We need a long-range FPV quadcopter for the hobby shops and small survey outfits that order from our catalogue. Their pilots bring their own camera, video transmitter and battery, so we ship it without those but ready to take them. They travel with it. Packed, it has to fit a case measuring 330 x 300 x 75 mm inside, and it has to come out ready to fly without tools. Plan on 1,500 a year. Parts and assembly should stay under $260 each, or the shops have no margin left.

It runs from a six-cell pack, 22.2 V, with an XT60 plug. We've promised the shops 656 g without battery. It should carry 3.8 kg of battery and load, up to 4.5 kg at take-off, and give 18 N of thrust a rotor at full throttle. The usual fit is a 600 g pack and a 160 g action camera, and with those I want 15 minutes in the air. Keep the propellers out of a picture 110 degrees wide. People land on gravel and stubble, so everything except the feet should stay 12 mm off the ground. They also crash, so a bent arm must be replaceable without taking the electronics out.

What it has to fit: a camera 20 mm wide, held by M2 screws in its sides; a video transmitter up to 30 x 30 x 13 mm with M2 holes on a 25.5 or 20 mm square; and two 20 mm battery straps. The flight settings are changed over USB-C, and nobody should have to open the craft for that.

**Design reasoning**

## What the loads and the case ask

At 4.5 kg a hover takes 4.5 × 9.81 / 4 = 11 N from each rotor. Full thrust is 4 × 18 = 72 N, or 1.6 times that weight. The 18 N at the end of an arm sizes the frame, and the case sizes the plan. At 1,500 a year, moulds suit the curved skins and the blades, while flat pieces can be cut from sheet without tooling.

## The largest rotor that packs

Hover power falls as the propeller grows, so flight time asks for a big one. I take three blades, 171 mm across. A 127 mm propeller would need 171 / 127 = 1.35 times the hover power. A 203 mm one would push each motor 16 mm outward to keep the same gap to the body. The craft would then be 332 mm wide over its feet, too wide for the case.

Spinning, the rotors span 248 + 171 = 419 mm, so something has to fold. Rigid two-blade propellers turned fore and aft would still make the craft 362 mm long. Folding arms would put a hinge in the path of up to 2.2 N m at each root, where any play tilts a motor. So the blades fold. Each turns on a post 9 mm from the shaft, 98° one way and 102° the other, so all three can lie on the inboard side. Packed, the craft measures about 300 x 265 x 65 mm.

## Motors spread for the camera

The motors stand 248 mm apart across and 191 mm along, which leaves 20 mm between the front and rear discs. Seen from the camera's side screws, the discs begin 61° off straight ahead, so a picture 122° wide is free of them. A square layout with the same 313 mm diagonal would leave only 95°. The front arms therefore sweep 22° forward and the rear arms 40° back from a narrow waist.

## Arms clamped between plates

Each arm is 12 mm wide and 6 mm thick, with its root between the bottom and middle plates. The rear one is the worst, with 124.5 mm from motor to ear screw. Under 18 N it rises 18 × 124.5³ / (3 × 60,000 × 216) = 0.89 mm. At 5 mm thick it would rise 1.5 mm.

Arms and plates are carbon laminate and weigh 132 g. Aluminium of the same sizes would be a fifth stiffer and cheaper, but at 229 g it would add 97 g and cost the craft its 3.8 kg of load. The laminate's higher price has still to be costed against the $260. The arms are cut with the fibres along them; in a hard crash they crack where aluminium would stay bent, and are changed the same way. The plates are 2 mm thick, since an M3 countersink is already 1.76 mm deep. All are routed from sheet. The arms have no countersinks, so one part turned over serves both sides.

## Holding the blades

A 2 g blade with its centre of mass 35 mm out pulls 0.002 × 0.035 × 2,304² = 372 N at about 22,000 rpm, my estimate for full thrust. Across the eye of the root, 19.6 mm², that is 19 MPa on average. The stress peaks at the hole and returns with every flight, so whether warm, damp glass-filled nylon lasts there must be worked out and then proved in a spin test; if it doesn't, the eye must grow. Nylon hub plates would creep under a pull like that, so both are milled from 7075. The hinge posts are one with the lower plate. A wave washer under each root keeps a folded blade in place, and spinning throws it out.

## Motors and current

The motors are bought 2808 outrunners of 1,250 rpm/V, which turn at 27,750 rpm unloaded. They give 0.15 N m lasting and 0.3 N m peak. By estimate a hover at 4.5 kg takes all of the lasting torque. Full thrust then needs 0.15 × 18 / 11 = 0.25 N m, within the peak.

That hover draws an estimated 56 A from the pack, against 60 A lasting for the XT60. Once the pack sags to 20 V, the same power takes 56 × 22.2 / 20 = 62 A, which is too much for the plug. Either the rotors must draw less, or the buyer must agree to a larger plug, which I have still to ask. At full throttle 4 × 40 = 160 A stays under its 180 A burst rating. One four-channel speed controller sits low in the stack under a finned cooler, with the flight controller above. The stack screws end 28 mm above the underside of the middle plate, which leaves 2 mm under the top plate on its 28 mm standoffs.

## Routes for wires and the transmitter

Three phase wires run along the top of each arm in a braided sleeve and climb to pads at the board's sides. The two battery leads arch over the rear bay, 15.8 mm above the transmitter's heat sink. The bay has 38 mm between the capacitor and the rear posts. A small USB board hangs under the top plate, with a turn of slack in its lead so that the plate lifts off.

## Skins, cage and feet

Two PC-ABS shells snap round the standoffs and hook behind the camera cage. The tail is plastic too, because the satellite module and the receiver's aerial sit inside it. The cage has two milled 7075 cheeks joined by a turned bar, with silicone pads 20 mm apart for the camera.

A TPU guard wraps each motor seat and forms a foot that holds the belly 16 mm up. Steel sleeves in its floor let the motor screws tighten on metal.

## Assembly and repair

The arms go on the bottom plate, then the middle plate, standoffs and speed controller. Guards and motors follow, then cooler, flight controller, cage and tail. The top plate closes the frame, the shells snap on, the tail cowl's two screws lock them, and the propellers come last.

To change an arm, the cowl and a shell come off. Four screws free the motor, which stays on its wires; their glued tube and sleeve are peeled off the arm, and three screws free it. The stack screws' heads lie flush under the middle plate, so the arm slides out past them.

## Check against the brief

- Case of 330 x 300 x 75 mm: met, at about 300 x 265 x 65 mm with the blades swung inboard.
- Ready without tools: met; the blades open by hand or by their own spin.
- 656 g without battery: missed. I estimate 635 g for the pieces and 30 g for the wires and the small parts on the boards, 665 g in all. That is 9 g over, before the larger motors and the fuse named below. With aluminium arms and plates it would be 762 g, 16 % over.
- 3.8 kg of load at 4.5 kg: not shown. By mass alone it fits, as 4.5 − 0.665 leaves 3.83 kg; aluminium arms and plates would leave 3.74 kg. Stators one millimetre taller, as named below, bring it down to 4.5 − 0.687 = 3.813 kg, so it still fits only if the fuse weighs no more than 13 g or mass is saved elsewhere. The motors and the speed controller have no reserve at that weight, as named below.
- 18 N a rotor: to be tested.
- 15 minutes: to be tested. At 1.43 kg and half of ideal efficiency, a hover takes about 220 W; 72 Wh from the pack would last 19 minutes.
- Propellers outside 110°: met, with 122°. A lens less than about 12 mm ahead of its screws would see the cage's cheeks.
- 12 mm off the ground: met; the lowest points, the heads of the inner motor screws, are at 13.5 mm.
- Arm change with the electronics in place: met.
- Camera, transmitter, straps, XT60 and USB-C: met as fits, though the XT60 falls short on current. The camera pads are 20 mm apart, the transmitter's M2 holes lie on 25.5 and 20 mm squares, the strap recesses are 39 mm long, and the USB socket opens through the top plate.
- $260: not costed. One arm part for both sides and moulded skins serve it; the carbon laminate, the larger motors, the stronger speed controller and the fuse work against it.

These weak spots are still open. A hover at 4.5 kg leaves no lasting motor torque in reserve, so every manoeuvre draws on the burst rating. An overheated motor can drop the craft on someone, so the motors need a taller stator, its lasting torque to be worked out for climbs and gusts on laminate arms, which draw off less heat. The speed controller's bridges are also at their lasting 20 A in that hover and need a higher rating too. The main supply has no fuse, since a blown one would drop the craft. But a crash can short the pack and start a fire, so the battery lead needs one that carries the 160 A bursts and melts only on a dead short. Whether it fits among the leads over the rear bay is still to be checked. One millimetre more stator adds about an eighth to the torque and to the 43 g of steel, copper and magnets in each motor, or 4 × 43 / 8 = 22 g in all. That makes 665 + 22 = 687 g, so 31 g and the fuse's own mass must be saved, first on the shells and the cage, which weigh 79 g together. Where it can come off is still to be worked out. There is no compass, which would sit too near the battery plug, so heading is known only while the craft moves.

The model that follows has none of these changes yet. The motors, the speed controller, the battery plug's load, the blade roots, the fuse and the mass still to be saved all hold up its release.

design.py (build123d, millimetres) builds the pieces and their assembly, and ends with product, the parts list, where each made piece names the folder of its shop programs. Its other words: bodies: what moves as one, the first standing still; joins: how the copies of a body hold; joints: a tree, each at 0 in the pose drawn; holds_by: the pair that keeps a setting, or hand, or load; cables: drawn only; order: each copy with the way it comes from, and how far; show: about six seconds of the product at work; yearly: how many are made in a year; spec: the ratings, loads, sizes and flows of such a product; drives: what moves each axis; tools: tool points with their payload; balances: it walks, flies, swims or balances. Part 1 of 3:

FILE: design.py
"""Long-range FPV quadcopter, bare version. The nose points to -y, the craft's left side to +x."""
import functools
import math

from build123d import *


# ---- Heights above the feet
PLATE_T, ARM_T, STANDOFF_L = 2, 6, 28
BELLY_Z = 16
ARM_Z = BELLY_Z + PLATE_T
MID_Z = ARM_Z + ARM_T
DECK_Z = MID_Z + PLATE_T
ROOF_Z = DECK_Z + STANDOFF_L
TOP_Z = ROOF_Z + PLATE_T

# ---- Plan of the frame
MOTOR_X, MOTOR_Y = 124, 95.5
SWEEP = {-1: -22, 1: 40}  # front and rear arm, degrees from +x
EAR_REACH = {-1: 103.5, 1: 124.5}  # motor to ear screw
ARM_W, EAR_END = 12, 6
BODY_X, WAIST_X = 17.3, 20  # half widths of the plates
POST_X, CAGE_Y, STACK_Y, REAR_POST_Y = 13, -102.5, -22.5, 66
STACK_PITCH, SMALL_STACK_PITCH = 30.5, 20  # the two standard board patterns
POST_YS = (STACK_Y - STACK_PITCH, STACK_Y + STACK_PITCH, REAR_POST_Y)
BAY_PITCH, FRONT_BAY_Y, REAR_BAY_Y = 25.5, -78.5, 45.5  # M2 pattern of a video transmitter
BAY_WINDOW = [(1.5, -13, 1.4), (14, 0, 1.4), (1.5, 13, 1.4)]
M2_HOLE, M25_HOLE, M3_HOLE, PRESS_NUT_HOLE = 2.2, 2.7, 3.2, 4.2
SINK_RATIO = 2.24  # ISO 10642 head to thread
PRESS_NUT_D, NUT_H = 5.6, 1.5  # broaching nuts and thin nuts M3
NOSE_Y, MID_END_Y = -106.5, 88
NOSE_NOTCH = [(10.3, NOSE_Y, 1), (5, -95.5, 2)]
STRAP_YS, STRAP_SLOT_L, STRAP_X = (-22.5, 37.5), 39, 15.8
TOP_TAIL = [(BODY_X, 75.5, 3), (7.5, 84.5, 3)]
FLUTE = [(0.6, 0, 1.3), (3.5, 0, 1.3), (8, 5, 1.3)]  # one end of a lightening pocket
FLUTE_SPANS, FLUTE_DEPTH = ((-63, -4), (20, 63)), 1
PLUG_Y, PLUG_EAR_X, PLUG_W, PLUG_D, PLUG_HEAD_D = 75.5, 10.4, 15.5, 8.1, 4.7  # XT60E-M panel plug, with its ISO 14581 screws
USB_Y, USB_EAR_X, USB_W, USB_D = -80.5, 7.6, 9, 3.2  # USB-C socket
TAIL_SCREW_X, TAIL_TOP_Y, TAIL_FOOT_Y = 10.5, 89.5, 82
TAPPER_D, TAPPER_PILOT, TAPPER_HOLE = 2.2, 1.8, 2.4  # tapping screws ST2.2
STANDOFF_D, STANDOFF_THREAD, POST_CHAMFER = 5, 8, 0.3
PAD_T, PAD_Y = 2, 8
PAD_HALF = [(0, -1, 0), (3, -1, 0.5), (9, -7.5, 0.5), (9, -47, 0.5), (12, -47, 0.5), (14, -44.5, 0.5), (14, -7, 0.5), (9.3, -2, 0.5),
            (9.3, 18, 0.5), (14, 23, 0.5), (14, 53, 0.5), (12, 55.5, 0.5), (9, 55.5, 0.5), (9, 23.5, 0.5), (3, 17, 0.5), (0, 17, 0)]
PAD_WINDOW = [(1.6, -2.5, 0.5), (5.2, -4.5, 0.5), (5.2, 4.5, 0.5), (1.6, 2.5, 0.5)]
FILM, FILM_T = [(2, -15, 0.5), (15, -2, 0.5), (15, 2, 0.5), (2, 15, 0.5)], 0.5  # closes the front windows from inside
BLANK_GAP = 1  # round the blanks that fill these windows

# ---- Arms: roots of the left side, then the motor seat about the motor's axis
ARM_ROOT = {
    -1: [(18.5, -46.7, 1.5), (16.5, -42.5, 1.5), (11.3, -42, 2), (11.3, -33.5, 2), (17, -29, 1.5), (17, -22.6, 0.5), (6, -22.6, 0.5), (6, -40, 2), (0.1, -43, 1), (0.1, -52.2, 1)],
    1: [(19.5, 0, 1.5), (16.5, -2.6, 1.5), (11.3, -3, 2), (11.3, -11.5, 2), (17, -16, 1.5), (17, -22.4, 0.5), (6, -22.4, 0.5), (6, -5, 2), (0.1, -2, 1), (0.1, 8, 1), (9, 13.5, 2), (18, 14.4, 2)]}
MOTOR_PCD, SEAT_R, LOBE_R, SEAT_HOLE = 19, 9, 3.6, 7
BUMPER = [(8, 10, 0), (21.8, 4.6, 1.5)]
BUMPER_WINDOW = [(10.8, 5.6, 1.4), (18.8, 2.4, 1.4)]

# ---- Landing guard, about the motor's axis
GUARD_FLOOR_Z, GUARD_PLAY = 15.3, 0.1
BUSH_D, BUSH_L = 4.5, 2.5  # steel sleeves in the floor: the motor screws tighten on them and squeeze the guard by 0.2
GUARD_RIM = [(5.2, 10.2, 0.6), (6.6, 12.3, 1), (22.2, 6.1, 2), (23.7, 3.6, 2)]
GUARD_BELT = [(3.4, 10.3, 0.6), (6.2, 12.6, 1), (24.6, 6.2, 2), (26.6, 3.7, 2)]
GUARD_KNEE = [(8.4, 7.3, 0.6), (10.2, 9.4, 1), (21.9, 5.5, 2), (23.4, 3.4, 2)]
GUARD_SOLE = [(13.3, 2.8, 0.6), (14.3, 4.4, 1), (18.2, 3.9, 1.2), (19.4, 2.6, 1.2)]
GUARD_KNEE_Z = 8
GUARD_EYE = [(1.7, 3.4, 0.7), (2.9, 13.4, 0.7)]  # half width and height of the window in the toe
GUARD_EYE_X, GUARD_WELL_Z, HEAD_POCKET = 16, 15, 6.2
GUARD_SLOT_X, GUARD_SLOT = 9.3, (5.6, 3.6)  # cores out the foot

# ---- Motor 2808, above its mounting face
BELL_D, BELL_Z, RIM_Z, SEAT_Z, SEAT_D = 34.4, 9.3, 22.6, 24.4, 12
STATOR_D, STATOR_H, STATOR_Z, TEETH, POLES, AIR_GAP = 28, 8, 11.3, 12, 14, 0.25
FLUX_T, FORKS = 1.1, 5
TUBE_D, MOTOR_FOOT_D, MOTOR_FOOT_H = 11, 5.8, 4
BEARING_ZS, SHAFT_D, STUD_D, SHAFT_TOP = (3.5, 16), 4, 5, 41  # two 684 bearings

# ---- Folding propeller of the 7 inch class, 171 across with its upturned tips, 3.6 inch pitch; above the motor's seat
HUB_T, HUB_GAP, HUB_BORE, HUB_BEVEL = 2.5, 3.5, 5.1, 0.5
HUB_POST_D = 7  # leaves room for the mark of the gate on each blade's root
PIVOT_R, HUB_LOBE_R, HUB_WAIST_R = 9, 3.5, 6.4
PIVOT_D, PIVOT_HEAD_D = 3.8, 3.8  # posts of the lower hub, tapped for the ISO 14581 screws that close it
ROOT_R, ROOT_T, ROOT_HOLE, ROOT_REACH = 5, 3.4, 4, 1.5
WAVE_BORE, WAVE_D, WAVE_T, WAVE_HIGH = 4.1, 6.2, 0.08, 0.4  # a wave washer under each root, 0.7 high when free
WAVE_SEAT_D, WAVE_SEAT_DEPTH = WAVE_D + 0.4, WAVE_HIGH - (HUB_GAP - ROOT_T)
CAMBER, NECK_EDGE = 0.06, 1.6
LEAST_WALL, TRAILING_EDGE, TAIL_TAPER = 0.85, 0.4, 0.7  # the section keeps a wall that fills, and tapers to its trailing edge only in the last stretch
BLADE = [  # radius, leading edge y and z, trailing edge y and z, thickness, share of the camber; z from the middle of the root
    (12, 3.6, 0, -3.6, 0, 3, 0), (14, 4.3, 0.1, -4.7, -0.2, 3, 0), (17, 5.6, 0.9, -6.4, -1.4, 2.8, 0.4), (22, 7.4, 2.9, -8.4, -3, 2.3, 0.9),
    (30, 7.7, 3.7, -9.2, -3.2, 1.9, 1), (41, 7.3, 3.3, -8.5, -2.2, 1.5, 1), (55, 6.6, 2.6, -7, -1, 1.25, 1), (68, 5.6, 2, -5.3, -0.3, 1.1, 1),
    (77.5, 4.5, 1.7, -4.4, 0, 1, 1), (82.5, 2.6, 1.9, -4.5, 0.7, 0.95, 1), (85.5, -1.2, 2.9, -5.1, 2.3, 0.85, 1)]
BLADE_STATIONS = (12, 13.5, 15, 17, 19.5, 22, 25, 29, 34, 40, 46, 53, 60, 66, 72, 76.5, 80, 82.5, 84.3, 85.5)
CHORD_STEPS = 8
FOLD, STOWED = (-98, 102), -80  # at each end a blade meets the next one's root
PROP_NUT_H = 6

# ---- Camera cage: x across, outlines in y and z
CHEEK_IN, CHEEK_FACE, CHEEK_OUT, CHEEK_DISH, COLUMN_IN = 12, 17.4, 18.5, 16, 10
CHEEK_BEVEL, CHEEK_INNER_BEVEL, CHEEK_END_Y = 1.5, 1.3, -98.5
CORNER_RELIEF = 1.3  # clears the plates' square ends
CHEEK_NOSE = [(-131, TOP_Z, 5), (-138.3, 42.5, 1.6), (-142.3, 42.5, 2.5), (-147.7, 33, 4.5), (-129, BELLY_Z, 5)]
CHEEK_RIM = [(-117, 60, 0), (-117, 46, 1.6), (-125, 46, 0), (-132, 30, 0), (-135.5, 24, 0), (-132, 10, 0)]
CHEEK_WINDOW = [(-138.3, 29.5, 2.5), (-121.7, 29.5, 2.5), (-111, 50, 2.5), (-127.6, 50, 2.5)]
CHEEK_RECESS = [(-136.4, 34.2, 0.8), (-141, 30.2, 2), (-133.4, 23.2, 1.5), (-130, 25.8, 3.5), (-124.6, 25.8, 3.5), (-122.2, 24.2, 1.3), (-108, 52, 2.5), (-128.8, 52, 3), (-137.3, 36.4, 1.5)]
CHEEK_LEDGE = [(-144, 31.6, 0.8), (-139.4, 31.6, 0.8), (-138.2, 34.4, 0.8), (-144, 34.4, 0.8)]  # on the inner face, ahead of the pad
BAR_AT, BAR_D, BAR_GROOVE = (-127.2, 21.4), 6, (1.8, 0.6, 0.3)  # a groove sets off a collar at each end: its distance, width and depth
MOUNT_AT, MOUNT_BOSS, MOUNT_SINK_D = (13.7, -122), (11, 5.5, 52), 3.2  # M2 seat of an action camera's mount; its boss: inner x, length, lowest z
CAMERA_AT, CAMERA_SEAT_X, CAMERA_PAD_X, PAD_LIP, PAD_SQUEEZE = (-125, 38.7), 10, 14.3, 1.4, 0.3
CAMERA_SCREW_R, CAMERA_SLOT_W, CAMERA_RING_D = 7.8, 2.2, 10.4

# ---- Left side shell
WALL = 1.6
SHELL_X, SHELL_MID_Z = 17.5, 36
SHELL_RIM = [(SHELL_X, -160), (SHELL_X, 79), (15.4, 95), (13, 112), (12.9, 160)]  # inner edge in plan
SHELL = [  # y at mid height, lean, then x and z of the shoulder, upper crease, widest line, lower crease and keel
    (-114.5, 0.55, (18.3, 53.2), (18.8, 50), (19.2, 39), (18.8, 29.5), (18.3, 26)),
    (-112.5, 0.55, (18.8, 54.8), (20.3, 51), (21.4, 39), (20.6, 26.5), (18.9, 22.3)),
    (-109.5, 0.55, (19.3, 55.6), (21.6, 51.8), (23.3, 38.5), (22, 23.8), (19.4, 19)),
    (-104, 0.55, (19.8, 55.6), (22.8, 52.2), (24.8, 38), (23.3, 22), (19.8, 16.3)),
    (-90, 0.5, (20.5, 55.5), (25, 52.2), (26.9, 37), (26, 24), (20.2, 16.2)),
    (-65, 0.4, (21.6, 55.4), (29.4, 50.8), (31.3, 36), (31, 28.5), (20.8, 16.2)),
    (-45, 0.35, (22.4, 55.3), (32.3, 49.3), (33.4, 35), (30.5, 27), (22, 16.2)),
    (-35, 0.3, (22.6, 55.3), (29.3, 47.3), (29.3, 28), (28.5, 23.8), (22.5, 16.2)),
    (-23, 0.3, (22.6, 55.3), (27.7, 46.5), (27.5, 26.5), (27.1, 23), (22.5, 16.2)),
    (-11, 0.3, (22.6, 55.3), (27.7, 46.5), (27.6, 26.5), (27.2, 23), (22.5, 16.2)),
    (-3, 0.35, (22.2, 55.3), (28.8, 46.8), (29.4, 29.5), (28.3, 24.3), (22.5, 16.2)),
    (4, 0.35, (21.3, 55.4), (30, 47.5), (31.4, 35.5), (29.6, 28), (22.5, 17.5)),
    (30, 0, (22.5, 55.3), (27.9, 49.3), (29.1, 35), (27.2, 30), (22, 24.2)),
    (50, 0, (22.4, 55.3), (25.1, 52.3), (26.5, 35.5), (25.4, 29.8), (21.2, 24.2)),
    (62, 0, (21, 55.4), (23.3, 52.9), (24.8, 36), (24, 29.5), (20.5, 24.2)),
    (84, 0, (18.3, 55.5), (20.1, 52.9), (21.6, 36.5), (21, 29), (18.8, 24.3)),
    (95, 0, (16.5, 53.4), (18.3, 50.3), (19.5, 37), (18.8, 30.3), (16.8, 27)),
    (110, 0, (14.2, 44.6), (15.6, 42.2), (16.3, 38.3), (15.8, 35.2), (14.3, 32.4)),
    (116, 0, (14, 40), (15, 38.9), (15.5, 37.5), (15.1, 36), (14, 34.8))]
CREASE_BLEND, ROOM_SPAN = 1.7, (-112.3, 109)
# A face is x at y = 0 and z = 0, and its slopes along y and z.
FLAT = (0, 0, 0)
INTAKE_FACE, LOUVRE_FACE, PORT_FACE, TONGUE_FACE, GRILLE_FACE = (29.8, 0.08, 0), (28.4, -0.105, 0), (37.3, -0.15, -0.09), (25, 0.002, 0), (82.6, 0.45, -0.27)
INTAKE_FLOOR = [(-110, 25, 2), (-84, 31, 4), (-47.5, 36, 2.5), (-43.3, 44.3, 2), (-77, 47.8, 4), (-99, 50, 2)]
INTAKE_MOUTH = [(-114, 17, 3), (-84, 28.6, 6), (-45.3, 35.2, 4), (-38.5, 49, 3), (-77, 51.2, 6), (-100, 55, 3)]
INTAKE_DEPTH = 9
MESH_WINDOW = [(-85.5, 31.2, 0.7), (-48, 36.5, 2), (-44.2, 43.9, 1.6), (-76.7, 47.3, 1), (-79, 44, 0.7), (-74, 43.3, 1.2), (-77, 34.5, 1.2), (-84.5, 33, 0.5)]
MESH_OUTLINE = [(-86.5, 30, 1), (-47, 35.3, 3), (-42.5, 45, 2.5), (-79, 48.6, 1)]
MESH_T, MESH_HOLE, MESH_PITCH = 0.5, 1.1, 1.8
TONGUE_FOOT = [(-122, 22, 1), (-77, 34.6, 1.2), (-74.2, 43.2, 1.2), (-115, 47.5, 1)]
TONGUE_TOP = [(-121, 30.5, 1), (-78.3, 35.8, 1), (-76, 41.8, 1), (-115, 43, 1)]
TONGUE_CORE = [(-109, 32.5, 1), (-90, 35, 1), (-90, 41, 1), (-105, 42, 1)]
GRILLE = [(-113.3, 33, 1.2), (-109, 31.5, 1.2), (-103.5, 42.3, 1.2), (-107.8, 44, 1.2)]
GRILLE_PITCH, GRILLE_PIT = 2.2, 1.5
LOUVRES = [  # floor, mouth, y of the first slot at LOUVRE_Z, slots
    ([(7.6, 38, 1), (25.8, 37, 1.2), (20.3, 46, 1.2), (11, 45.4, 1.2)], [(2.5, 34.3, 2), (35, 30.5, 2), (23, 48.8, 2), (9, 47.5, 2)], 12.2, 4),
    ([(36.5, 35.5, 1.5), (63, 34.8, 1.5), (53.5, 50.3, 1.5), (29, 46.7, 1.2)], [(37.5, 32.5, 2), (73, 28, 2.5), (56.5, 53, 2), (26.8, 47.8, 1.5)], 33.8, 8)]
LOUVRE_DEPTH, LOUVRE_Z, LOUVRE_PITCH, LOUVRE_W, LOUVRE_LEAN = 4.5, 41, 3.3, 1.9, -0.6
PORT = [(69.3, 36.8, 1.5), (86, 38.8, 1.5), (78, 51.6, 1.5), (61.5, 50.3, 1.5)]
PORT_GRIP = [(78.4, 40.6, 0.9), (82, 41, 0.9), (76.9, 49.2, 0.9), (73.4, 48.9, 0.9)]
GRIP_MOUTH = [(79.1, 39.4, 0.9), (83.9, 39.9, 0.9), (77.4, 50.4, 0.9), (72.7, 50, 0.9)]
GRIP_DEPTH, GRIP_LIP, GRIP_UNDERCUT = 1.8, 0.7, 0.6  # a nail catches under the lip on the groove's front side
PORT_CAP, PORT_LEDGE, PORT_BEAD = 1, 1.1, 0.4  # the neck keeps a full wall round the nail's groove
LOUVRE_SILL = [(34, 28.6, 1), (55, 28.2, 1), (49.3, 33.4, 1.2), (38.3, 33.9, 1.2)]
ARM_BROWS = [[(-66.5, 19.5, 0.8), (-69, 25.5, 2), (-65, 33.2, 4), (-50.2, 33.2, 5), (-43.2, 19.5, 0.8)], [(-1.8, 27.5, 1), (2.4, 32.8, 4), (24.4, 32.8, 4), (28.8, 27.5, 1)]]
RAISED = 0.8  # the sill and the brows
ARM_NOTCH = [[(-63.8, 10, 0), (-63.8, 18.5, 1), (-66.5, 25.5, 1), (-63.5, 31, 2.5), (-51.5, 31, 3), (-45.8, 20, 2), (-45.8, 10, 0)],
             [(-2.5, 10, 0), (-0.8, 24, 2), (4, 31, 3), (23, 31, 3), (26.5, 25, 1), (26.5, 10, 0)]]  # with room for the wires and for the shell to come off sideways
SCOOP, SCOOP_DEPTH = [(-42, 33.5, 2), (-34.5, 26, 8), (-7, 26, 10), (-0.5, 33, 4), (3.5, 45.8, 4), (-35.5, 45.8, 5)], 0.4  # the waist's hollow as a shallow step
STRAP_NOTCH_X = 21.8
CLIP_T, CLIP_W, CLIP_X, CLIP_ROOT_X, CLIP_BARB, LOW_CLIP_Z = 1.5, 8, 10.8, 19.5, 0.35, 32  # forks that snap round the standoffs
HOOK_Z, HOOK_W, HOOK_T, HOOK_BARB, HOOK_TIP_X, HOOK_PLAY = 30, 12, 1.2, 0.8, 8.2, 0.1  # catches square behind the cheek's column; a finger in the cage frees it
TAB_Z, TAB_W, TAB_CORE_X, TAB_CORE_D = (46.5, 52), 5, 14.4, 2.6  # seat of the cowl's screw, which locks the shell on

# ---- Tail: outlines in y and z
TAIL_OUTSIDE = [(94, 52, 0), (95.2, 51.98, 0), (110.6, 43.7, 0), (112.3, 43.6, 0.5), (118.5, 36.2, 1.2), (117, 34.2, 1), (90, 24.2, 2), (88.2, 24.1, 0)]
TAIL_INSIDE = [(88.1, DECK_Z, 0), (77, DECK_Z, 0), (77, 27.4, 0), (92.8, 27.6, 1), (115, 35.7, 0.4), (111, 41.3, 0.5), (94, 50.6, 0)]
COWL = [(76, TOP_Z, 0), (85, 55.9, 3), (95, 53.6, 0.3), (95, 52.1, 0), (85, 54.3, 0), (76, 54.4, 0)]
TAIL_BOSS = (5.4, 32)  # width and top of the screw bosses
TAIL_WEB = [(12, 99, 0), (SHELL_X, 99, 0), (SHELL_X, 117, 0), (11.2, 117, 0)]  # in plan; props the wall under the lid
TAIL_PLAY, TAIL_HEAD_Z, TAIL_HEAD_D = 0.25, 53.3, 4.8
LID_AT, LID_SLOPE, LID_T, LID_RIB = (102.9, 47.85), 28.3, 1.2, 0.9
LID = [(12.4, 8.6, 2), (14.7, -8.5, 2)]
LID_RIBS, LID_PITCH = 11, 2.15
LID_SKIRT = (19.6, 14.2, 4.6)
AERIAL_AT, AERIAL_SLOPE = (115.2, 40.1), 50
AERIALS = [(-8.6, 3.2, 6.2), (0, 4, 7.4), (8.6, 3.2, 6.2)]  # x, bore, collar
BEZEL, COLLAR_H = (25, 8.8, 0.3), 1  # round the three ports
HOLDER_T, HOLDER_PAD_R, LUG_X, LUG_AT, LUG_R, LUG_HOLE = 2, 6, (15.3, 18.3), (91.5, 18.2), 3.3, 3
HOLDER_TONGUE = [(0, 62, 0), (4.6, 65, 1), (4.6, 86, 0)]

# ---- Heat sink under the transmitter's seat
SINK_W, SINK_T, FIN_H, FIN_W, FIN_GAP, FIN_L, FIN_ROWS = 31, 2.5, 3.5, 1, 1.6, 2.4, 4

# ---- Electronics
BOARD_T, DAMPER_H, DAMPER_D, DAMPER_NECK = 1.6, 8, 6, 4
COOLER, COOLER_BASE, COOLER_FINS, COOLER_PITCH, COOLER_FIN_T, COOLER_FIN_Z = (40, 37, 4), 1.2, 7, 3.1, 0.9, 3.6
ESC_Z = DECK_Z + NUT_H + (DAMPER_H - BOARD_T) / 2
COOLER_Z = DECK_Z + NUT_H + DAMPER_H
FC_Z = ESC_Z + DAMPER_H + COOLER[2]
ESC_W, ESC_L, ESC_TAB, ESC_WING, FC_W = 43, 45, (21, 4), (24, 13), 42  # the tab's width and length; x and y of a wing's corner
PHASE_X, PHASE_YS, FET_X = 22.1, (10, 6, 2), 17.7  # pads along each wing and the transistors beside them, from the board's middle
GAP_PAD = (4.6, 24)
BATTERY_PAD, CAP_PAD = (7.5, 22), (2.5, 24)
CAP_D, CAP_L, CAP_Z = 10, 20, BOARD_T + 1.2
CAP_FOAM, CAP_FOAM_Y = (6, 12, 3.3), 17
USB_BOARD, USB_SPACER = (22, 16), (4, 7)
USB_Z = ROOF_Z - USB_SPACER[1] - BOARD_T
GPS, RECEIVER, RECEIVER_Y, COAX_AT = (17, 12, 5), (13, 11, 3), 69.5, (-3, 3, 3.8)
RADIO_AERIAL, RADIO_AERIAL_Y = (15, 6.5, 0.2), 103  # on the floor of the plastic tail, behind the plates
WIRE_D, WIRE_PITCH, WIRE_BEND, LEAD_D = 2, 2.3, 6.6, 4  # thin-walled 18 AWG phases, 12 AWG battery leads
WIRE_LANE_X, WIRE_CLIMB, WIRE_STAGGER = 22.6, (26.5, 13.5), (1.1, 2.1)  # between these distances from the board's middle the three wires climb and fan out, one over the other
LEAD_Z, LEAD_SPAN = 46.3, (28, 58)  # the battery leads arch over a transmitter of 33.5 x 33.5 x 14.5
USB_LOOP_R, USB_LOOP_Y = 6.5, -57.5  # slack, so that the top plate lifts off
SLEEVE_W, SLEEVE_H, SLEEVE_T = 8, 2.6, 0.25
SHRINK_SPAN = (10.5, 32)  # from the motor's axis
SLEEVE_RISE = (17, 3.5)  # before the ear screw: the wires climb over the ear and its nut
SOCKET_D, SOCKET_H, SOCKET_IN, PLUG_OUT = 4.25, 2.9, 0.8, 2  # JST SH, 1 mm pitch
STACK_WAYS, STACK_LEAD_X, USB_LEAD_X, TAIL_LEAD_X, USB_BOARD_Y = 10, -4.5, 7.5, 8.9, 3
PLUG_H, PLUG_CUP, PLUG_PIN_X = 12, 5, 3.6
PLUS_SIDE = -1  # XT60: plus is the pin at the square end, minus the one at the chamfered end
WIRE_Z = 29.7  # under the shells' clips

UP = (Align.CENTER, Align.CENTER, Align.MIN)
DOWN = (Align.CENTER, Align.CENTER, Align.MAX)
SIDES = (1, -1)


# ---------------------------------------------------------------- outlines
def rounded(points):
    """A face through corners (x, y, radius)."""
    corners = []
    for before, (x, y, r), after in zip([points[-1], *points], points, [*points[1:], points[0]]):
        p = Vector(x, y)
        a, b = (Vector(*before[:2]) - p).normalized(), (Vector(*after[:2]) - p).normalized()
        half = math.acos(max(-1, min(1, a.dot(b)))) / 2
        if r and half < 1.565:
            corners.append((p + a * (r / math.tan(half)), p + (a + b).normalized() * (r / math.sin(half) - r), p + b * (r / math.tan(half))))
        else:
            corners.append((p,))
    edges = []
    for corner, following in zip(corners, [*corners[1:], corners[0]]):
        edges += [Edge.make_three_point_arc(*corner)] if len(corner) > 1 else []
        edges.append(Edge.make_line(corner[-1], following[0]))
    face = Face(Wire(edges))
    return face if face.normal_at().Z > 0 else -face


def grown(points, by):
    """The corners of an outline that lies further out by this much."""
    ring = list(zip([points[-1], *points], points, [*points[1:], points[0]]))
    hand = math.copysign(1, sum(p[0] * q[1] - p[1] * q[0] for _, p, q in ring))
    out = []
    for before, (x, y, r), after in ring:
        a, b = (Vector(x, y) - Vector(*before[:2])).normalized(), (Vector(*after[:2]) - Vector(x, y)).normalized()
        step = Vector(a.Y + b.Y, -a.X - b.X) * (hand * by / (1 + a.dot(b)))
        out.append((x + step.X, y + step.Y, r and max(r + by * math.copysign(1, hand * a.cross(b).Z), 0.3)))
    return out


def between(rows, x):
    """The row at x, on curves that pass through the given rows and never overshoot them."""
    rates = [[(v - u) / (b[0] - a[0]) for u, v in zip(a, b)] for a, b in zip(rows, rows[1:])]
    slopes = [rates[0], *([2 * p * q / (p + q) if p * q > 0 else 0 for p, q in zip(a, b)] for a, b in zip(rates, rates[1:])), rates[-1]]
    k = max(i for i in range(len(rows) - 1) if rows[i][0] <= x)
    h = rows[k + 1][0] - rows[k][0]
    t = (x - rows[k][0]) / h
    return [(1 + 2 * t) * (1 - t) ** 2 * a + t * (1 - t) ** 2 * h * p + t * t * (3 - 2 * t) * b + t * t * (t - 1) * h * q for a, b, p, q in zip(rows[k], rows[k + 1], slopes[k], slopes[k + 1])]


def both_sides(half):
    """An outline from its half at +x."""
    return [*half, *[(-x, y, r) for x, y, r in reversed(half) if x]]


def both_flanks(half):
    """An outline from its half at +y."""
    return [*half, *[(x, -y, r) for x, y, r in reversed(half)]]


def moved(points, dx, dy, flip=1):
    return [(flip * (x + dx), y + dy, r) for x, y, r in points]


def pairs(x, *ys):
    return [(side * x, y) for y in ys for side in SIDES]


def square(pitch, y=0):
    return pairs(pitch / 2, y - pitch / 2, y + pitch / 2)


def on_arm(end, along, across=0):
    """A point in plan on the left front (-1) or rear (1) arm, from the motor's axis."""
    c, s = math.cos(math.radians(SWEEP[end])), math.sin(math.radians(SWEEP[end]))
    return MOTOR_X + along * c - across * s, end * MOTOR_Y + along * s + across * c


def ears():
    return [(side * x, y) for x, y in (on_arm(end, -EAR_REACH[end]) for end in (-1, 1)) for side in SIDES]


def ear_outline(end):
    return [(*on_arm(end, EAR_END - EAR_REACH[end], v), 3) for v in (-ARM_W / 2, ARM_W / 2)]


def arm_edge(end, x, across, radius):
    """The corner where an edge of the arm crosses x."""
    x0, y0 = on_arm(end, 0, across * ARM_W / 2)
    return x, y0 + (x - x0) * math.tan(math.radians(SWEEP[end])), radius


def waist():
    """The edge that the bottom and middle plates share, from the front ear to the rear ear."""
    return [*ear_outline(-1), arm_edge(-1, WAIST_X, 1, 2), arm_edge(1, WAIST_X, -1, 2), *ear_outline(1)]


def laid_on(face, points, lift=0):
    """An outline in y and z, carried along x onto a slanted face."""
    x0, along, up = face
    if not along and not up:
        return Plane.YZ.offset(x0 + lift) * rounded(points)
    return rounded(points).transform_geometry(Matrix([[along, up, 1, x0 + lift], [1, 0, 0, 0], [0, 1, 0, 0], [0, 0, 0, 1]]))


def slab(face, points, low, high, top=None):
    """A solid between two lifts of a slanted face; with a second outline it flares."""
    return Solid.make_loft([laid_on(face, points, low).outer_wire(), laid_on(face, top or points, high).outer_wire()], ruled=True)


# ---------------------------------------------------------------- frame
def bay_windows(y):
    return [rounded(moved(BAY_WINDOW, 0, y, side)) for side in SIDES]


def bay_holes(y=0):
    return [*square(BAY_PITCH, y), *square(SMALL_STACK_PITCH, y)]


def belly_screws():
    return [*pairs(POST_X, CAGE_Y, POST_YS[0], STACK_Y, POST_YS[1]), *ears()]


def make_bottom_plate():
    half = [*NOSE_NOTCH[::-1], (BODY_X, NOSE_Y, 1), arm_edge(-1, BODY_X, -1, 2), *waist(), arm_edge(1, 21, 1, 2), (12, 17.5, 3)]
    with BuildPart() as plate:
        with BuildSketch():
            add(rounded(both_sides(half)))
            add(bay_windows(FRONT_BAY_Y), mode=Mode.SUBTRACT)
            with Locations(*bay_holes(FRONT_BAY_Y)):
                Circle(M2_HOLE / 2, mode=Mode.SUBTRACT)
            for outer, inner in zip(square(STACK_PITCH, STACK_Y), square(SMALL_STACK_PITCH, STACK_Y)):  # a key reaches the stack screws through these
                SlotCenterPoint((Vector(outer) + Vector(inner)) / 2, outer, 5, mode=Mode.SUBTRACT)
        extrude(amount=PLATE_T)
        with Locations(*[Location((x, y, 0), (180, 0, 0)) for x, y in belly_screws()]):
            CounterSinkHole(M3_HOLE / 2, 3 * SINK_RATIO / 2, counter_sink_angle=90)
    return plate.part


def press_nuts():
    return [*ears(), *pairs(POST_X, STACK_Y)]


def deck_screws():
    """Their heads lie flush under the middle plate, so an arm slides out with the stack in place."""
    return [*square(STACK_PITCH, STACK_Y), *pairs(POST_X, REAR_POST_Y)]


def make_middle_plate():
    half = [(8, -59, 3), arm_edge(-1, 19, -1, 3), *waist(), arm_edge(1, 20.5, 1, 2), (BODY_X, 20, 2), (BODY_X, 78, 6), (15.6, MID_END_Y, 2)]
    with BuildPart() as plate:
        with BuildSketch():
            add(rounded(both_sides(half)))
            add(bay_windows(REAR_BAY_Y), mode=Mode.SUBTRACT)
            with Locations((0, STACK_Y)):
                RectangleRounded(14, 24, 3, mode=Mode.SUBTRACT)  # saves weight
            for diameter, places in ((PRESS_NUT_HOLE, press_nuts()), (M3_HOLE, pairs(POST_X, *POST_YS[:2])), (M2_HOLE, bay_holes(REAR_BAY_Y)), (TAPPER_HOLE, pairs(TAIL_SCREW_X, TAIL_FOOT_Y))):
                with Locations(*places):
                    Circle(diameter / 2, mode=Mode.SUBTRACT)
        extrude(amount=PLATE_T)
        with Locations(*[Location((x, y, 0), (180, 0, 0)) for x, y in deck_screws()]):
            CounterSinkHole(M3_HOLE / 2, 3 * SINK_RATIO / 2, counter_sink_angle=90)
    return plate.part


def flutes():
    return [rounded([*moved(FLUTE, 0, start, side), *[(side * x, end - y, r) for x, y, r in reversed(FLUTE)]]) for start, end in FLUTE_SPANS for side in SIDES]


def top_screws():
    """Head, hole and places."""
    return [(3 * SINK_RATIO, M3_HOLE, pairs(POST_X, CAGE_Y, *POST_YS)), (PLUG_HEAD_D, M25_HOLE, pairs(PLUG_EAR_X, PLUG_Y)), (2 * SINK_RATIO, M2_HOLE, pairs(USB_EAR_X, USB_Y))]


def make_top_plate():
    straps = [corner for y in STRAP_YS for corner in ((BODY_X, y - STRAP_SLOT_L / 2, 1), (STRAP_X, y - STRAP_SLOT_L / 2 + 2, 2), (STRAP_X, y + STRAP_SLOT_L / 2 - 2, 2), (BODY_X, y + STRAP_SLOT_L / 2, 1))]
    with BuildPart() as plate:
        with BuildSketch():
            add(rounded(both_sides([*NOSE_NOTCH[::-1], (BODY_X, NOSE_Y, 1), *straps, *TOP_TAIL])))
            with Locations((0, PLUG_Y)):
                RectangleRounded(PLUG_W + 0.3, PLUG_D + 0.3, 1.5, mode=Mode.SUBTRACT)
            with Locations((0, USB_Y)):
                SlotOverall(USB_W + 0.3, USB_D + 0.3, mode=Mode.SUBTRACT)
        extrude(amount=PLATE_T)
        with BuildSketch(Plane.XY.offset(PLATE_T)):
            add(flutes())
        extrude(amount=-FLUTE_DEPTH, mode=Mode.SUBTRACT)
        for head, hole, places in top_screws():
            with Locations(*[(x, y, PLATE_T) for x, y in places]):
                CounterSinkHole(hole / 2, head / 2, counter_sink_angle=90)
    return plate.part


@functools.cache
def motor_seat():
    """The arm's end about the motor's axis, with a stub of its shank."""
    with BuildSketch() as seat:
        Circle(SEAT_R)
        with PolarLocations(MOTOR_PCD / 2, 4, 45):
            Circle(LOBE_R)
        Rectangle(20, ARM_W, align=(Align.MAX, Align.CENTER))
        fillet(seat.vertices().filter_by(lambda v: -12 < v.X < 5), 2)
        add(rounded(both_flanks([(MOTOR_PCD / 2 * math.sqrt(0.5), 7, 0), *BUMPER])))
    return seat.sketch


def arm(end):
    shank = [(*on_arm(end, -15, v * end * ARM_W / 2), 0) for v in (1, -1)]
    with BuildPart() as part:
        with BuildSketch():
            add(rounded([*shank, arm_edge(end, 24, -end, 0), *ARM_ROOT[end], arm_edge(end, 24, end, 0)]))
            with Locations(Location(on_arm(end, 0), SWEEP[end])):
                add(motor_seat())
                add(rounded(both_flanks(BUMPER_WINDOW)), mode=Mode.SUBTRACT)
                Circle(SEAT_HOLE / 2, mode=Mode.SUBTRACT)
                with PolarLocations(MOTOR_PCD / 2, 4, 45):
                    Circle(M3_HOLE / 2, mode=Mode.SUBTRACT)
            with Locations(on_arm(end, -EAR_REACH[end]), (POST_X, STACK_Y + end * STACK_PITCH), (POST_X, STACK_Y)):  # the third screw is shared by two roots
                Circle(M3_HOLE / 2, mode=Mode.SUBTRACT)
        extrude(amount=ARM_T)
    return part.part


def make_front_arm():
    return arm(-1)


def make_rear_arm():
    return arm(1)


def post(diameter, length):
    with BuildPart() as part:
        Cylinder(diameter / 2, length, align=UP)
        chamfer(part.edges().filter_by(GeomType.CIRCLE), POST_CHAMFER)
        with Locations(Location((0, 0, length)), Location((0, 0, 0), (180, 0, 0))):
            Hole(1.5, STANDOFF_THREAD)
            Hole(1.25, STANDOFF_THREAD + 2)
    return part.part


def make_standoff():
    return post(STANDOFF_D, STANDOFF_L)


def make_cross_bar():
    start, wide, deep = BAR_GROOVE
    with BuildPart() as bar:
        add(post(BAR_D, 2 * CHEEK_IN))
        for z in (start, 2 * CHEEK_IN - start - wide):
            add(ring(BAR_D - 2 * deep, BAR_D + 1, z, z + wide), mode=Mode.SUBTRACT)
    return bar.part


def make_battery_pad():
    with BuildPart() as pad:
        with BuildSketch():
            add(rounded(both_sides(PAD_HALF[1:-1])))
            add([rounded(moved(PAD_WINDOW, 0, PAD_Y, side)) for side in SIDES], mode=Mode.SUBTRACT)
        extrude(amount=PAD_T)
    return pad.part


def make_dust_film():
    with BuildPart() as film:
        with BuildSketch():
            add(rounded(both_sides(FILM)))
        extrude(amount=FILM_T)
    return film.part


def blank_outline():
    return [(x, y, 0.8) for x, y, _ in grown(BAY_WINDOW, -BLANK_GAP)]


def make_window_blank():
    with BuildPart() as blank:
        with BuildSketch():
            add(rounded(blank_outline()))
        extrude(amount=PLATE_T)
    return blank.part


def fins():
    """Middles of the pin fins, which fill the two windows of the middle plate."""
    return [(side * (2.6 + row * (FIN_W + FIN_GAP)), (k - (FIN_ROWS - row - 1) / 2) * (FIN_L + FIN_GAP)) for side in SIDES for row in range(FIN_ROWS) for k in range(FIN_ROWS - row)]


def make_heat_sink():
    """The screws pass it freely: their nuts give way to the transmitter, which they then draw down on it."""
    with BuildPart() as sink:
        with BuildSketch():
            RectangleRounded(SINK_W, SINK_W, 2.7)
            with Locations(*bay_holes()):
                Circle(M2_HOLE / 2, mode=Mode.SUBTRACT)
        extrude(amount=SINK_T)
        with BuildSketch():
            with Locations(*fins()):
                Rectangle(FIN_W, FIN_L)
        extrude(amount=-FIN_H)
    return sink.part


def cooler_section():
    """Two rails over the transistors, and fins between them that run along the craft."""
    wide, _, high = COOLER
    rail = (STACK_PITCH - DAMPER_D) / 2
    fins = [(k * COOLER_PITCH + side * COOLER_FIN_T / 2, z, 0) for k in range(COOLER_FINS // 2, -COOLER_FINS // 2, -1)
            for side, z in ((1, COOLER_BASE), (1, COOLER_FIN_Z), (-1, COOLER_FIN_Z), (-1, COOLER_BASE))]
    right = [(wide / 2, 0, 0), (wide / 2, high, 0), (rail, high, 0), (rail, COOLER_BASE, 0)]
    return [*right, *fins, *[(-x, z, r) for x, z, r in reversed(right)]]


def make_cooler():
    """Heat sink of the speed controller, clamped in the stack between the grommets."""
    with BuildPart() as cooler:
        with BuildSketch(Plane.XZ):
            add(rounded(cooler_section()))
        extrude(amount=COOLER[1] / 2, both=True)
        with Locations(*square(STACK_PITCH)):
            Hole(M3_HOLE / 2)
    return cooler.part


# ---------------------------------------------------------------- landing guard
def guard_eye():
    """The window in the toe, which a side core forms."""
    window = both_sides(GUARD_EYE)
    return Solid.make_loft([(Plane.YZ.offset(x) * rounded(outline)).outer_wire() for x, outline in ((GUARD_EYE_X, grown(window, -0.4)), (29, window))], ruled=True)


def make_guard():
    with BuildPart() as guard:
        for sections in (((0, GUARD_SOLE), (GUARD_KNEE_Z, GUARD_KNEE), (GUARD_FLOOR_Z, GUARD_BELT)), ((GUARD_FLOOR_Z, GUARD_BELT), (MID_Z, GUARD_RIM))):
            for z, half in sections:
                with BuildSketch(Plane.XY.offset(z)):
                    add(rounded(both_flanks(half)))
            loft()
        with BuildSketch(Plane.XY.offset(ARM_Z)):
            offset(motor_seat(), GUARD_PLAY)
        extrude(amount=ARM_T + 1, mode=Mode.SUBTRACT)
        with BuildSketch(Plane.XY.offset(GUARD_FLOOR_Z)):
            add(motor_seat())
            with Locations((-MOTOR_PCD / 2 * math.sqrt(0.5) - LOBE_R + 0.4, 0)):
                Rectangle(20, 30, align=(Align.MAX, Align.CENTER), mode=Mode.SUBTRACT)
        extrude(amount=ARM_Z - GUARD_FLOOR_Z)
        with BuildSketch(Plane.XY.offset(GUARD_WELL_Z)):
            add(rounded(grown(both_flanks(BUMPER_WINDOW[:1] + [(18.3, 2.6, 1.4)]), -0.8)))
        extrude(amount=5, taper=-2, mode=Mode.SUBTRACT)
        with Locations((0, 0, ARM_Z)), PolarLocations(MOTOR_PCD / 2, 4, 45):
            Hole(BUSH_D / 2 - 0.1, ARM_Z - GUARD_FLOOR_Z)
        with Locations((0, 0, GUARD_FLOOR_Z)), PolarLocations(MOTOR_PCD / 2, 2, -45, 180):
            Cone(HEAD_POCKET / 2 + 0.3, HEAD_POCKET / 2, GUARD_FLOOR_Z, align=DOWN, mode=Mode.SUBTRACT)
        with BuildSketch(Plane.XY.offset(GUARD_WELL_Z - 1.5)):
            with Locations((GUARD_SLOT_X, 0)):
                RectangleRounded(*GUARD_SLOT, 1)
        extrude(amount=-GUARD_WELL_Z, taper=-1, mode=Mode.SUBTRACT)
        add(guard_eye(), mode=Mode.SUBTRACT)
    return guard.part


# ---------------------------------------------------------------- propeller
def hub_outline():
    with BuildSketch() as outline:
        Circle(HUB_WAIST_R)
        with PolarLocations(PIVOT_R, 3):
            Circle(HUB_LOBE_R)
        fillet(outline.vertices().filter_by(lambda v: HUB_WAIST_R - 0.01 < math.hypot(v.X, v.Y) < HUB_WAIST_R + 0.01 and abs(v.Y) > 0.01), 6)
    return outline.sketch


def make_lower_hub():
    with BuildPart() as hub:
        extrude(hub_outline(), HUB_T)
        with BuildSketch(Plane.XY.offset(HUB_T)):
            Circle(HUB_POST_D / 2)
            with PolarLocations(PIVOT_R, 3):
                Circle(PIVOT_D / 2)
        extrude(amount=HUB_GAP)
        with PolarLocations(PIVOT_R, 3):
            Hole(1)
        Hole(HUB_BORE / 2)
    return hub.part


def make_upper_hub():
    with BuildPart() as hub:
        extrude(hub_outline(), HUB_T)
        chamfer(hub.faces().sort_by(Axis.Z)[-1].edges(), HUB_BEVEL)
        with Locations((0, 0, HUB_T)), PolarLocations(PIVOT_R, 3):
            CounterSinkHole(M2_HOLE / 2, PIVOT_HEAD_D / 2, counter_sink_angle=90)
        Hole(HUB_BORE / 2)
    return hub.part


def camber_line(radius, hand, side=0):
    """Points of a blade section from its round nose to the trailing edge: on its back (1), camber line (0) or face (-1)."""
    r, y0, z0, y1, z1, thick, share = between(BLADE, radius)
    wall, edge = (least + (1 - share) * (NECK_EDGE - least) for least in (LEAST_WALL, TRAILING_EDGE))
    knee = 1 - TAIL_TAPER / (y0 - y1)
    points = []
    for s in [*((k / CHORD_STEPS) ** 2 for k in range(CHORD_STEPS + 1)), 1 / knee]:
        t = s * knee
        fullness = 1.5 * math.sqrt(3 * s) * (1 - s)  # 1 at a third of the chord
        depth = (thick - 0.6 * wall) * fullness + wall * math.sqrt(s) if s <= 1 else edge
        rise = 4 * t * (1 - t) * CAMBER * share * (y0 - y1) + side * depth / 2
        points.append(Vector(r - PIVOT_R, hand * (y0 + (y1 - y0) * t), z0 + (z1 - z0) * t + rise))
    return points

def blade(hand):
    """About its pivot; hand 1 turns anticlockwise from above."""
    sections = []
    for radius in BLADE_STATIONS:
        points = [*camber_line(radius, hand, 1)[:0:-1], *camber_line(radius, hand, -1)]
        skin = Edge.make_spline(points[1:-1], parameters=list(range(len(points) - 2)))
        sections.append(Face(Wire([skin, *Wire.make_polygon([*points[-2:], *points[:2]], close=False).edges()])))
    with BuildPart() as part:
        loft(sections)
        with BuildSketch():
            SlotCenterPoint((ROOT_REACH / 2, 0), (0, 0), 2 * ROOT_R)
        extrude(amount=ROOT_T / 2, both=True)
        with Locations(Location((0, 0, -ROOT_T / 2), (180, 0, 0))):
            CounterBoreHole(ROOT_HOLE / 2, WAVE_SEAT_D / 2, WAVE_SEAT_DEPTH)
    return part.part


def make_ccw_blade():
    return blade(1)


def make_cw_blade():
    return blade(-1)


# ---------------------------------------------------------------- camera cage
def cheek_outline():
    step, dent = NOSE_Y - 0.1, CORNER_RELIEF * math.sqrt(0.5)
    with BuildSketch() as outline:
        add(rounded([(CHEEK_END_Y, ARM_Z, 1), (CHEEK_END_Y, ROOF_Z, 1), (step, ROOF_Z, 0), (step, TOP_Z, 0), *CHEEK_NOSE, (step, BELLY_Z, 0), (step, ARM_Z, 0)]))
        with Locations((step + dent - 0.05, ROOF_Z + dent - 0.05), (step + dent - 0.05, ARM_Z - dent + 0.05)):
            Circle(CORNER_RELIEF, mode=Mode.SUBTRACT)
    return outline.sketch


def cheek_bevels():
    """The lines of the outer and the inner bevel: the nose's edge, run out into the air."""
    return ([(-60, 66, 0), (-108, TOP_Z, 10), *CHEEK_NOSE, (-112, BELLY_Z, 10), (-60, 4, 0)],
            [(-60, 66, 0), (-117, 66, 0), (-127, TOP_Z, 2), *CHEEK_NOSE, (-114, BELLY_Z, 2), (-104, 6, 0), (-60, 6, 0)])


def cheek_pads():
    """What stands proud of the inner face: the screw column, the boss of the camera mount and the ledge."""
    column = [(NOSE_Y - 0.1, 10, 0), (-90, 10, 0), (-90, 60, 0), (NOSE_Y - 0.1, 60, 0)]
    y, (_, length, low) = MOUNT_AT[1], MOUNT_BOSS
    return column, [(y - length / 2, low, 1), (y + length / 2, low, 1), (y + length / 2, 60, 0), (y - length / 2, 60, 0)], CHEEK_LEDGE


def make_left_cheek():
    with BuildPart() as cheek:
        with BuildSketch(Plane.YZ.offset(COLUMN_IN)):
            add(cheek_outline())
        extrude(amount=CHEEK_OUT - COLUMN_IN)
        outer, inner = cheek_bevels()
        for line, x, bevel in ((outer, CHEEK_OUT - CHEEK_BEVEL, CHEEK_BEVEL + 0.1), (inner, CHEEK_IN + CHEEK_INNER_BEVEL, -CHEEK_INNER_BEVEL)):
            inset = grown(line, -abs(bevel))
            with BuildPart(mode=Mode.INTERSECT):
                add(slab(FLAT, line, x, x - math.copysign(10, bevel)))
                add(slab(FLAT, line, x, x + bevel, inset))
                add(slab(FLAT, inset, x + bevel, x + 4 * bevel))
        with BuildSketch(Plane.YZ.offset(CHEEK_FACE)):
            add(rounded([*CHEEK_RIM, (-90, 10, 0), (-90, 60, 0)]))
        extrude(amount=2, mode=Mode.SUBTRACT)
        with BuildSketch(Plane.YZ.offset(CHEEK_DISH)):
            add(rounded(CHEEK_RECESS))
        extrude(amount=3, mode=Mode.SUBTRACT)
        column, *bosses = cheek_pads()
        for x, keep in ((MOUNT_BOSS[0], [column]), (CHEEK_IN, [column, *bosses])):
            with BuildSketch(Plane.YZ.offset(x)):
                Rectangle(400, 400)
                add([rounded(outline) for outline in keep], mode=Mode.SUBTRACT)
            extrude(amount=-3, mode=Mode.SUBTRACT)
        with BuildSketch(Plane.YZ):
            add(rounded(CHEEK_WINDOW))
        extrude(amount=20, mode=Mode.SUBTRACT)
        with Locations(Location((CHEEK_FACE, *BAR_AT), (0, 90, 0))):
            CounterSinkHole(M3_HOLE / 2, 3 * SINK_RATIO / 2, counter_sink_angle=90)
        with Locations(Location((POST_X, CAGE_Y, ROOF_Z)), Location((POST_X, CAGE_Y, ARM_Z), (180, 0, 0))):
            Hole(1.5, STANDOFF_THREAD)
            Hole(1.25, STANDOFF_THREAD + 2)
        with Locations((*MOUNT_AT, TOP_Z)):
            CounterSinkHole(1, MOUNT_SINK_D / 2, 8, 90)
    return cheek.part


def make_right_cheek():
    return mirror(make_left_cheek(), Plane.YZ)


def make_left_camera_pad():
    with BuildPart() as pad:
        with BuildSketch(Plane.YZ.offset(CAMERA_SEAT_X)):
            add(rounded(grown(CHEEK_WINDOW, PAD_LIP)))
        extrude(amount=CHEEK_IN - CAMERA_SEAT_X)
        with BuildSketch(Plane.YZ.offset(CHEEK_IN)):
            add(rounded(grown(CHEEK_WINDOW, PAD_SQUEEZE)))
        extrude(amount=CAMERA_PAD_X - CHEEK_IN)
        with BuildSketch(Plane.YZ.offset(CAMERA_PAD_X)):
            with Locations(CAMERA_AT):
                Circle(CAMERA_RING_D / 2)
                Circle(CAMERA_RING_D / 2 - 1, mode=Mode.SUBTRACT)
        extrude(amount=0.6)
        with BuildSketch(Plane.YZ):  # slots for the M2 side screws of a 20 mm camera
            for radius, start, sweep in ((CAMERA_SCREW_R, 35, 55), (2.6, 35, 55), (2.6, 215, 55), (CAMERA_SCREW_R, 241, 3)):
                with BuildLine(mode=Mode.PRIVATE) as path:
                    CenterArc(CAMERA_AT, radius, start, sweep)
                SlotArc(path.wire(), CAMERA_SLOT_W)
        extrude(amount=20, mode=Mode.SUBTRACT)
    return pad.part


def make_right_camera_pad():
    return mirror(make_left_camera_pad(), Plane.YZ)


# ---------------------------------------------------------------- side shells
def shell_section(y, wall):
    """Facets with blended creases; the roof and the keel run on toward the middle with their draft."""
    _, lean, *sizes = between([(*row[:2], *sum(row[2:], ())) for row in SHELL], y)
    corners = list(zip(sizes[::2], sizes[1::2]))
    (x0, z0), (x1, z1) = corners[0], corners[-1]
    outline = grown([(x, z, 0) for x, z in ((6, z0 + 0.14 * (x0 - 6)), *corners, (6, z1 - 0.04 * (x1 - 6)))], -wall)
    points = [Vector(x, y + lean * (z - SHELL_MID_Z), z) for x, z, _ in outline]
    edges, last = [], points[0]
    for before, p, after in zip(points, points[1:], points[2:]):
        start, end = (p + (q - p).normalized() * min(CREASE_BLEND, 0.4 * (q - p).length) for q in (before, after))
        edges += [Edge.make_line(last, start), Edge.make_bezier(start, p, end)]
        last = end
    return Wire([*edges, Edge.make_line(last, points[-1]), Edge.make_line(points[-1], points[0])])


@functools.cache
def shell_body(wall=0):
    first, last = ROOM_SPAN if wall else (SHELL[0][0], SHELL[-1][0])
    stations = [first, *(y for y in (-112.8, -111, -109, -106.5, -103, -98, *range(-91, 113, 6)) if first + 1 < y < last - 1), last]
    return Solid.make_loft([shell_section(y, wall) for y in stations])


def inboard():
    """All that lies inside the shell's rim."""
    with BuildPart() as room:
        with BuildSketch(Plane.XY.offset(-40)):
            add(rounded([(x, y, 0) for x, y in (*SHELL_RIM, (-40, 160), (-40, -160))]))
        extrude(amount=150)
    return room.part


def louvre_slots(floor, first, count):
    with BuildSketch() as slots:
        for k in range(count):
            y = first + k * LOUVRE_PITCH
            add(rounded([(y + dy + LOUVRE_LEAN * dz, LOUVRE_Z + dz, 0) for dy, dz in ((-LOUVRE_W / 2, -15), (LOUVRE_W / 2, -15), (LOUVRE_W / 2, 15), (-LOUVRE_W / 2, 15))]))
        add(rounded(grown(floor, -0.3)), mode=Mode.INTERSECT)
    with BuildPart() as cutter:
        extrude(Plane.YZ * slots.sketch, 40)
        add(slab(LOUVRE_FACE, grown(floor, 1), -WALL - 0.5, 0.5), mode=Mode.INTERSECT)
    return cutter.part


def grille_pits():
    (y0, z0, _), (y1, z1, _), (y2, z2, _), _ = GRILLE
    across, up = Vector(y1 - y0, z1 - z0), Vector(y2 - y1, z2 - z1)
    places = [Vector(y0, z0) + across * share + up.normalized() * (GRILLE_PITCH * (k + start)) for share, start, count in ((0.3, 0.75, 5), (0.7, 1.2, 4)) for k in range(count)]
    diamond = lambda p, r: [(p.X - r, p.Y, 0), (p.X, p.Y - r, 0), (p.X + r, p.Y, 0), (p.X, p.Y + r, 0)]
    return [slab(GRILLE_FACE, diamond(p, 0.2), -0.4, 0.1, diamond(p, GRILLE_PIT * 0.6)) for p in places]


def raised(outline):
    """A patch that stands proud of the shell's side, with draft."""
    with BuildPart() as patch:
        add(slab(FLAT, grown(outline, 0.4), SHELL_X + 1, 36, grown(outline, -0.4)))
        add(Pos(RAISED, 0, 0) * shell_body(), mode=Mode.INTERSECT)
    return patch.part


@functools.cache
def shell_face():
    """The outside of the left shell, solid toward the middle."""
    with BuildPart(mode=Mode.PRIVATE) as intake:
        add(slab(INTAKE_FACE, INTAKE_FLOOR, 0, INTAKE_DEPTH, INTAKE_MOUTH))
        add(Solid.make_loft([laid_on(INTAKE_FACE, TONGUE_FOOT, -0.1).outer_wire(), laid_on(TONGUE_FACE, TONGUE_TOP).outer_wire()], ruled=True), mode=Mode.SUBTRACT)
    with BuildPart(mode=Mode.PRIVATE) as scoop:
        add(slab(FLAT, grown(SCOOP, -0.7), 25, 35, grown(SCOOP, 1)))
        add(Pos(-SCOOP_DEPTH, 0, 0) * shell_body(), mode=Mode.SUBTRACT)
    with BuildPart() as face:
        add(shell_body())
        add([raised(brow) for brow in ARM_BROWS])
        add(scoop.part, mode=Mode.SUBTRACT)
        add(intake.part, mode=Mode.SUBTRACT)
        add(slab(INTAKE_FACE, MESH_WINDOW, -WALL - 0.5, 0.4), mode=Mode.SUBTRACT)
        add(slab(GRILLE_FACE, grown(GRILLE, 0.3), -2, 0, GRILLE))
        add(grille_pits(), mode=Mode.SUBTRACT)
        for floor, mouth, first, count in LOUVRES:
            add(slab(LOUVRE_FACE, floor, 0, LOUVRE_DEPTH, mouth), mode=Mode.SUBTRACT)
            add(louvre_slots(floor, first, count), mode=Mode.SUBTRACT)
        add(raised(LOUVRE_SILL))
        add(slab(PORT_FACE, grown(PORT, 0.15), -PORT_CAP, 2), mode=Mode.SUBTRACT)
        add(slab(PORT_FACE, grown(PORT, -PORT_LEDGE), -PORT_CAP - WALL - 0.5, 0), mode=Mode.SUBTRACT)
        for notch in ARM_NOTCH:
            add(slab(FLAT, notch, SHELL_X - 1, 36, grown(notch, 0.35)), mode=Mode.SUBTRACT)
    return face.part


def clips():
    """y and underside of each clip, two to a standoff: one under the top plate, and one above the wires or on the deck."""
    return [*[(y, ROOF_Z - CLIP_T - 0.3) for y in POST_YS], *[(y, LOW_CLIP_Z) for y in POST_YS[:2]], (REAR_POST_Y, DECK_Z + 0.2)]


def rib(y, z, wide, thick, start):
    """A lying rib from start out to the wall, with draft."""
    outline = moved(both_sides([(wide / 2, 0, 0.3), (wide / 2, thick, 0.3)]), y, z)
    return slab(FLAT, outline, start, start + 24, grown(outline, 0.25))


def shell_pins():
    """The notch of the hook, the bores of the clips, the pilot of the tail screw and the coring beside it, which a slide forms from above."""
    with BuildPart() as pins:
        with Locations((COLUMN_IN - HOOK_PLAY, CHEEK_END_Y + HOOK_PLAY, HOOK_Z - 0.5)):
            Box(SHELL_X - COLUMN_IN + HOOK_PLAY, HOOK_BARB + 0.5, 80, align=(Align.MIN, Align.MAX, Align.MIN))
        for y in POST_YS:
            with Locations((POST_X, y, min(z for at, z in clips() if at == y) - 0.5)):
                Cylinder(STANDOFF_D / 2 + 0.02, 80, align=UP)
        with Locations((TAIL_SCREW_X, TAIL_TOP_Y, TAB_Z[0] - 0.5)):
            Cylinder(TAPPER_PILOT / 2, 60, align=UP)
        with Locations((TAB_CORE_X, TAIL_TOP_Y, TAB_Z[0] + WALL)):
            Cylinder(TAB_CORE_D / 2, 60, align=UP)
    return pins.part


@functools.cache
def shell_hollow():
    """The room behind the left shell, with the backs of its recesses, its hook, clips and screw tab left standing."""
    lap = 0.8 * WALL
    with BuildPart(mode=Mode.PRIVATE) as ribs:
        gap = STANDOFF_D / 2 - CLIP_BARB
        for y, z in clips():
            add(rib(y, z, CLIP_W, CLIP_T, CLIP_X))
            with BuildSketch(Plane.XY.offset(z - 1)):  # the slot, with its lead-in
                add(rounded(moved(both_flanks([(CLIP_X - 0.2, gap + 0.6, 0), (CLIP_X + 0.8, gap, 0), (CLIP_ROOT_X, gap - 0.2, 1)]), 0, y)))
            extrude(amount=CLIP_T + 2, mode=Mode.SUBTRACT)
        add(rib(CHEEK_END_Y + HOOK_PLAY + (HOOK_T - HOOK_BARB) / 2, HOOK_Z, HOOK_T + HOOK_BARB, HOOK_W, HOOK_TIP_X))
        with BuildSketch(Plane.XY.offset(HOOK_Z - 1)):  # the hook's lead-in
            add(rounded(moved([(-0.3, 0.3, 0), (-0.3, -HOOK_BARB - 0.3, 0), (1.9, -HOOK_BARB - 0.3, 0)], HOOK_TIP_X, CHEEK_END_Y + HOOK_PLAY)))
        extrude(amount=HOOK_W + 2, mode=Mode.SUBTRACT)
        add(rib(TAIL_TOP_Y, TAB_Z[0], TAB_W, TAB_Z[1] - TAB_Z[0] - 0.1, TAIL_SCREW_X - TAB_W / 2))
        add(shell_pins(), mode=Mode.SUBTRACT)
    with BuildPart() as hollow:
        add(shell_body(WALL))
        add(slab(INTAKE_FACE, grown(INTAKE_FLOOR, lap), -WALL, INTAKE_DEPTH - WALL, grown(INTAKE_MOUTH, lap)), mode=Mode.SUBTRACT)
        add(slab(FLAT, grown(TONGUE_CORE, 0.5), SHELL_X + 1, 22.3, TONGUE_CORE))
        for floor, mouth, _, _ in LOUVRES:
            add(slab(LOUVRE_FACE, grown(floor, lap), -WALL, LOUVRE_DEPTH - WALL + 1, grown(mouth, lap + 0.3)), mode=Mode.SUBTRACT)
        add(slab(PORT_FACE, grown(PORT, 0.6), -PORT_CAP - WALL, 0, grown(PORT, 1.6)), mode=Mode.SUBTRACT)
        add(inboard())
        with BuildSketch(Plane.XY.offset(ROOF_Z - 2)):
            for y in STRAP_YS:
                run = STRAP_NOTCH_X - SHELL_X + 1
                add(rounded(moved(both_flanks([(SHELL_X - 1, STRAP_SLOT_L / 2 + 1, 0), (STRAP_NOTCH_X, STRAP_SLOT_L / 2 + 1 - run, 1)]), 0, y)))
        extrude(amount=6)
        with Locations((WAIST_X + 0.2, STACK_Y, BELLY_Z)):  # the keel stands off the plates' waist
            Box(6, 56, 8, align=(Align.MAX, Align.CENTER, Align.CENTER))
        add(ribs.part, mode=Mode.SUBTRACT)
    return hollow.part


@functools.cache
def make_left_shell():
    with BuildPart() as shell:
        add(shell_face())
        add(shell_hollow(), mode=Mode.SUBTRACT)
    return shell.part


def make_right_shell():
    return mirror(make_left_shell(), Plane.YZ)


def mesh_holes():
    field = rounded(grown(MESH_OUTLINE, -1.3))
    places = [(MESH_OUTLINE[0][0] + (k + row % 2 / 2) * MESH_PITCH, MESH_OUTLINE[0][1] + row * MESH_PITCH * math.sqrt(0.75)) for row in range(14) for k in range(26)]
    return [p for p in places if field.is_inside(p)]


def make_mesh():
    with BuildPart() as mesh:
        with BuildSketch():
            add(rounded(MESH_OUTLINE))
            with Locations(*mesh_holes()):
                Circle(MESH_HOLE / 2, mode=Mode.SUBTRACT)
        extrude(amount=MESH_T)
    return mesh.part


def mesh_place(side):
    x0, slope, _ = INTAKE_FACE
    y = (MESH_OUTLINE[0][0] + MESH_OUTLINE[2][0]) / 2
    turn = Pos(side * (x0 - WALL + slope * y), y) * Rot(0, 0, -side * math.degrees(math.atan(slope)))
    return turn * Pos(-MESH_T if side > 0 else 0, -y) * Plane.YZ.location
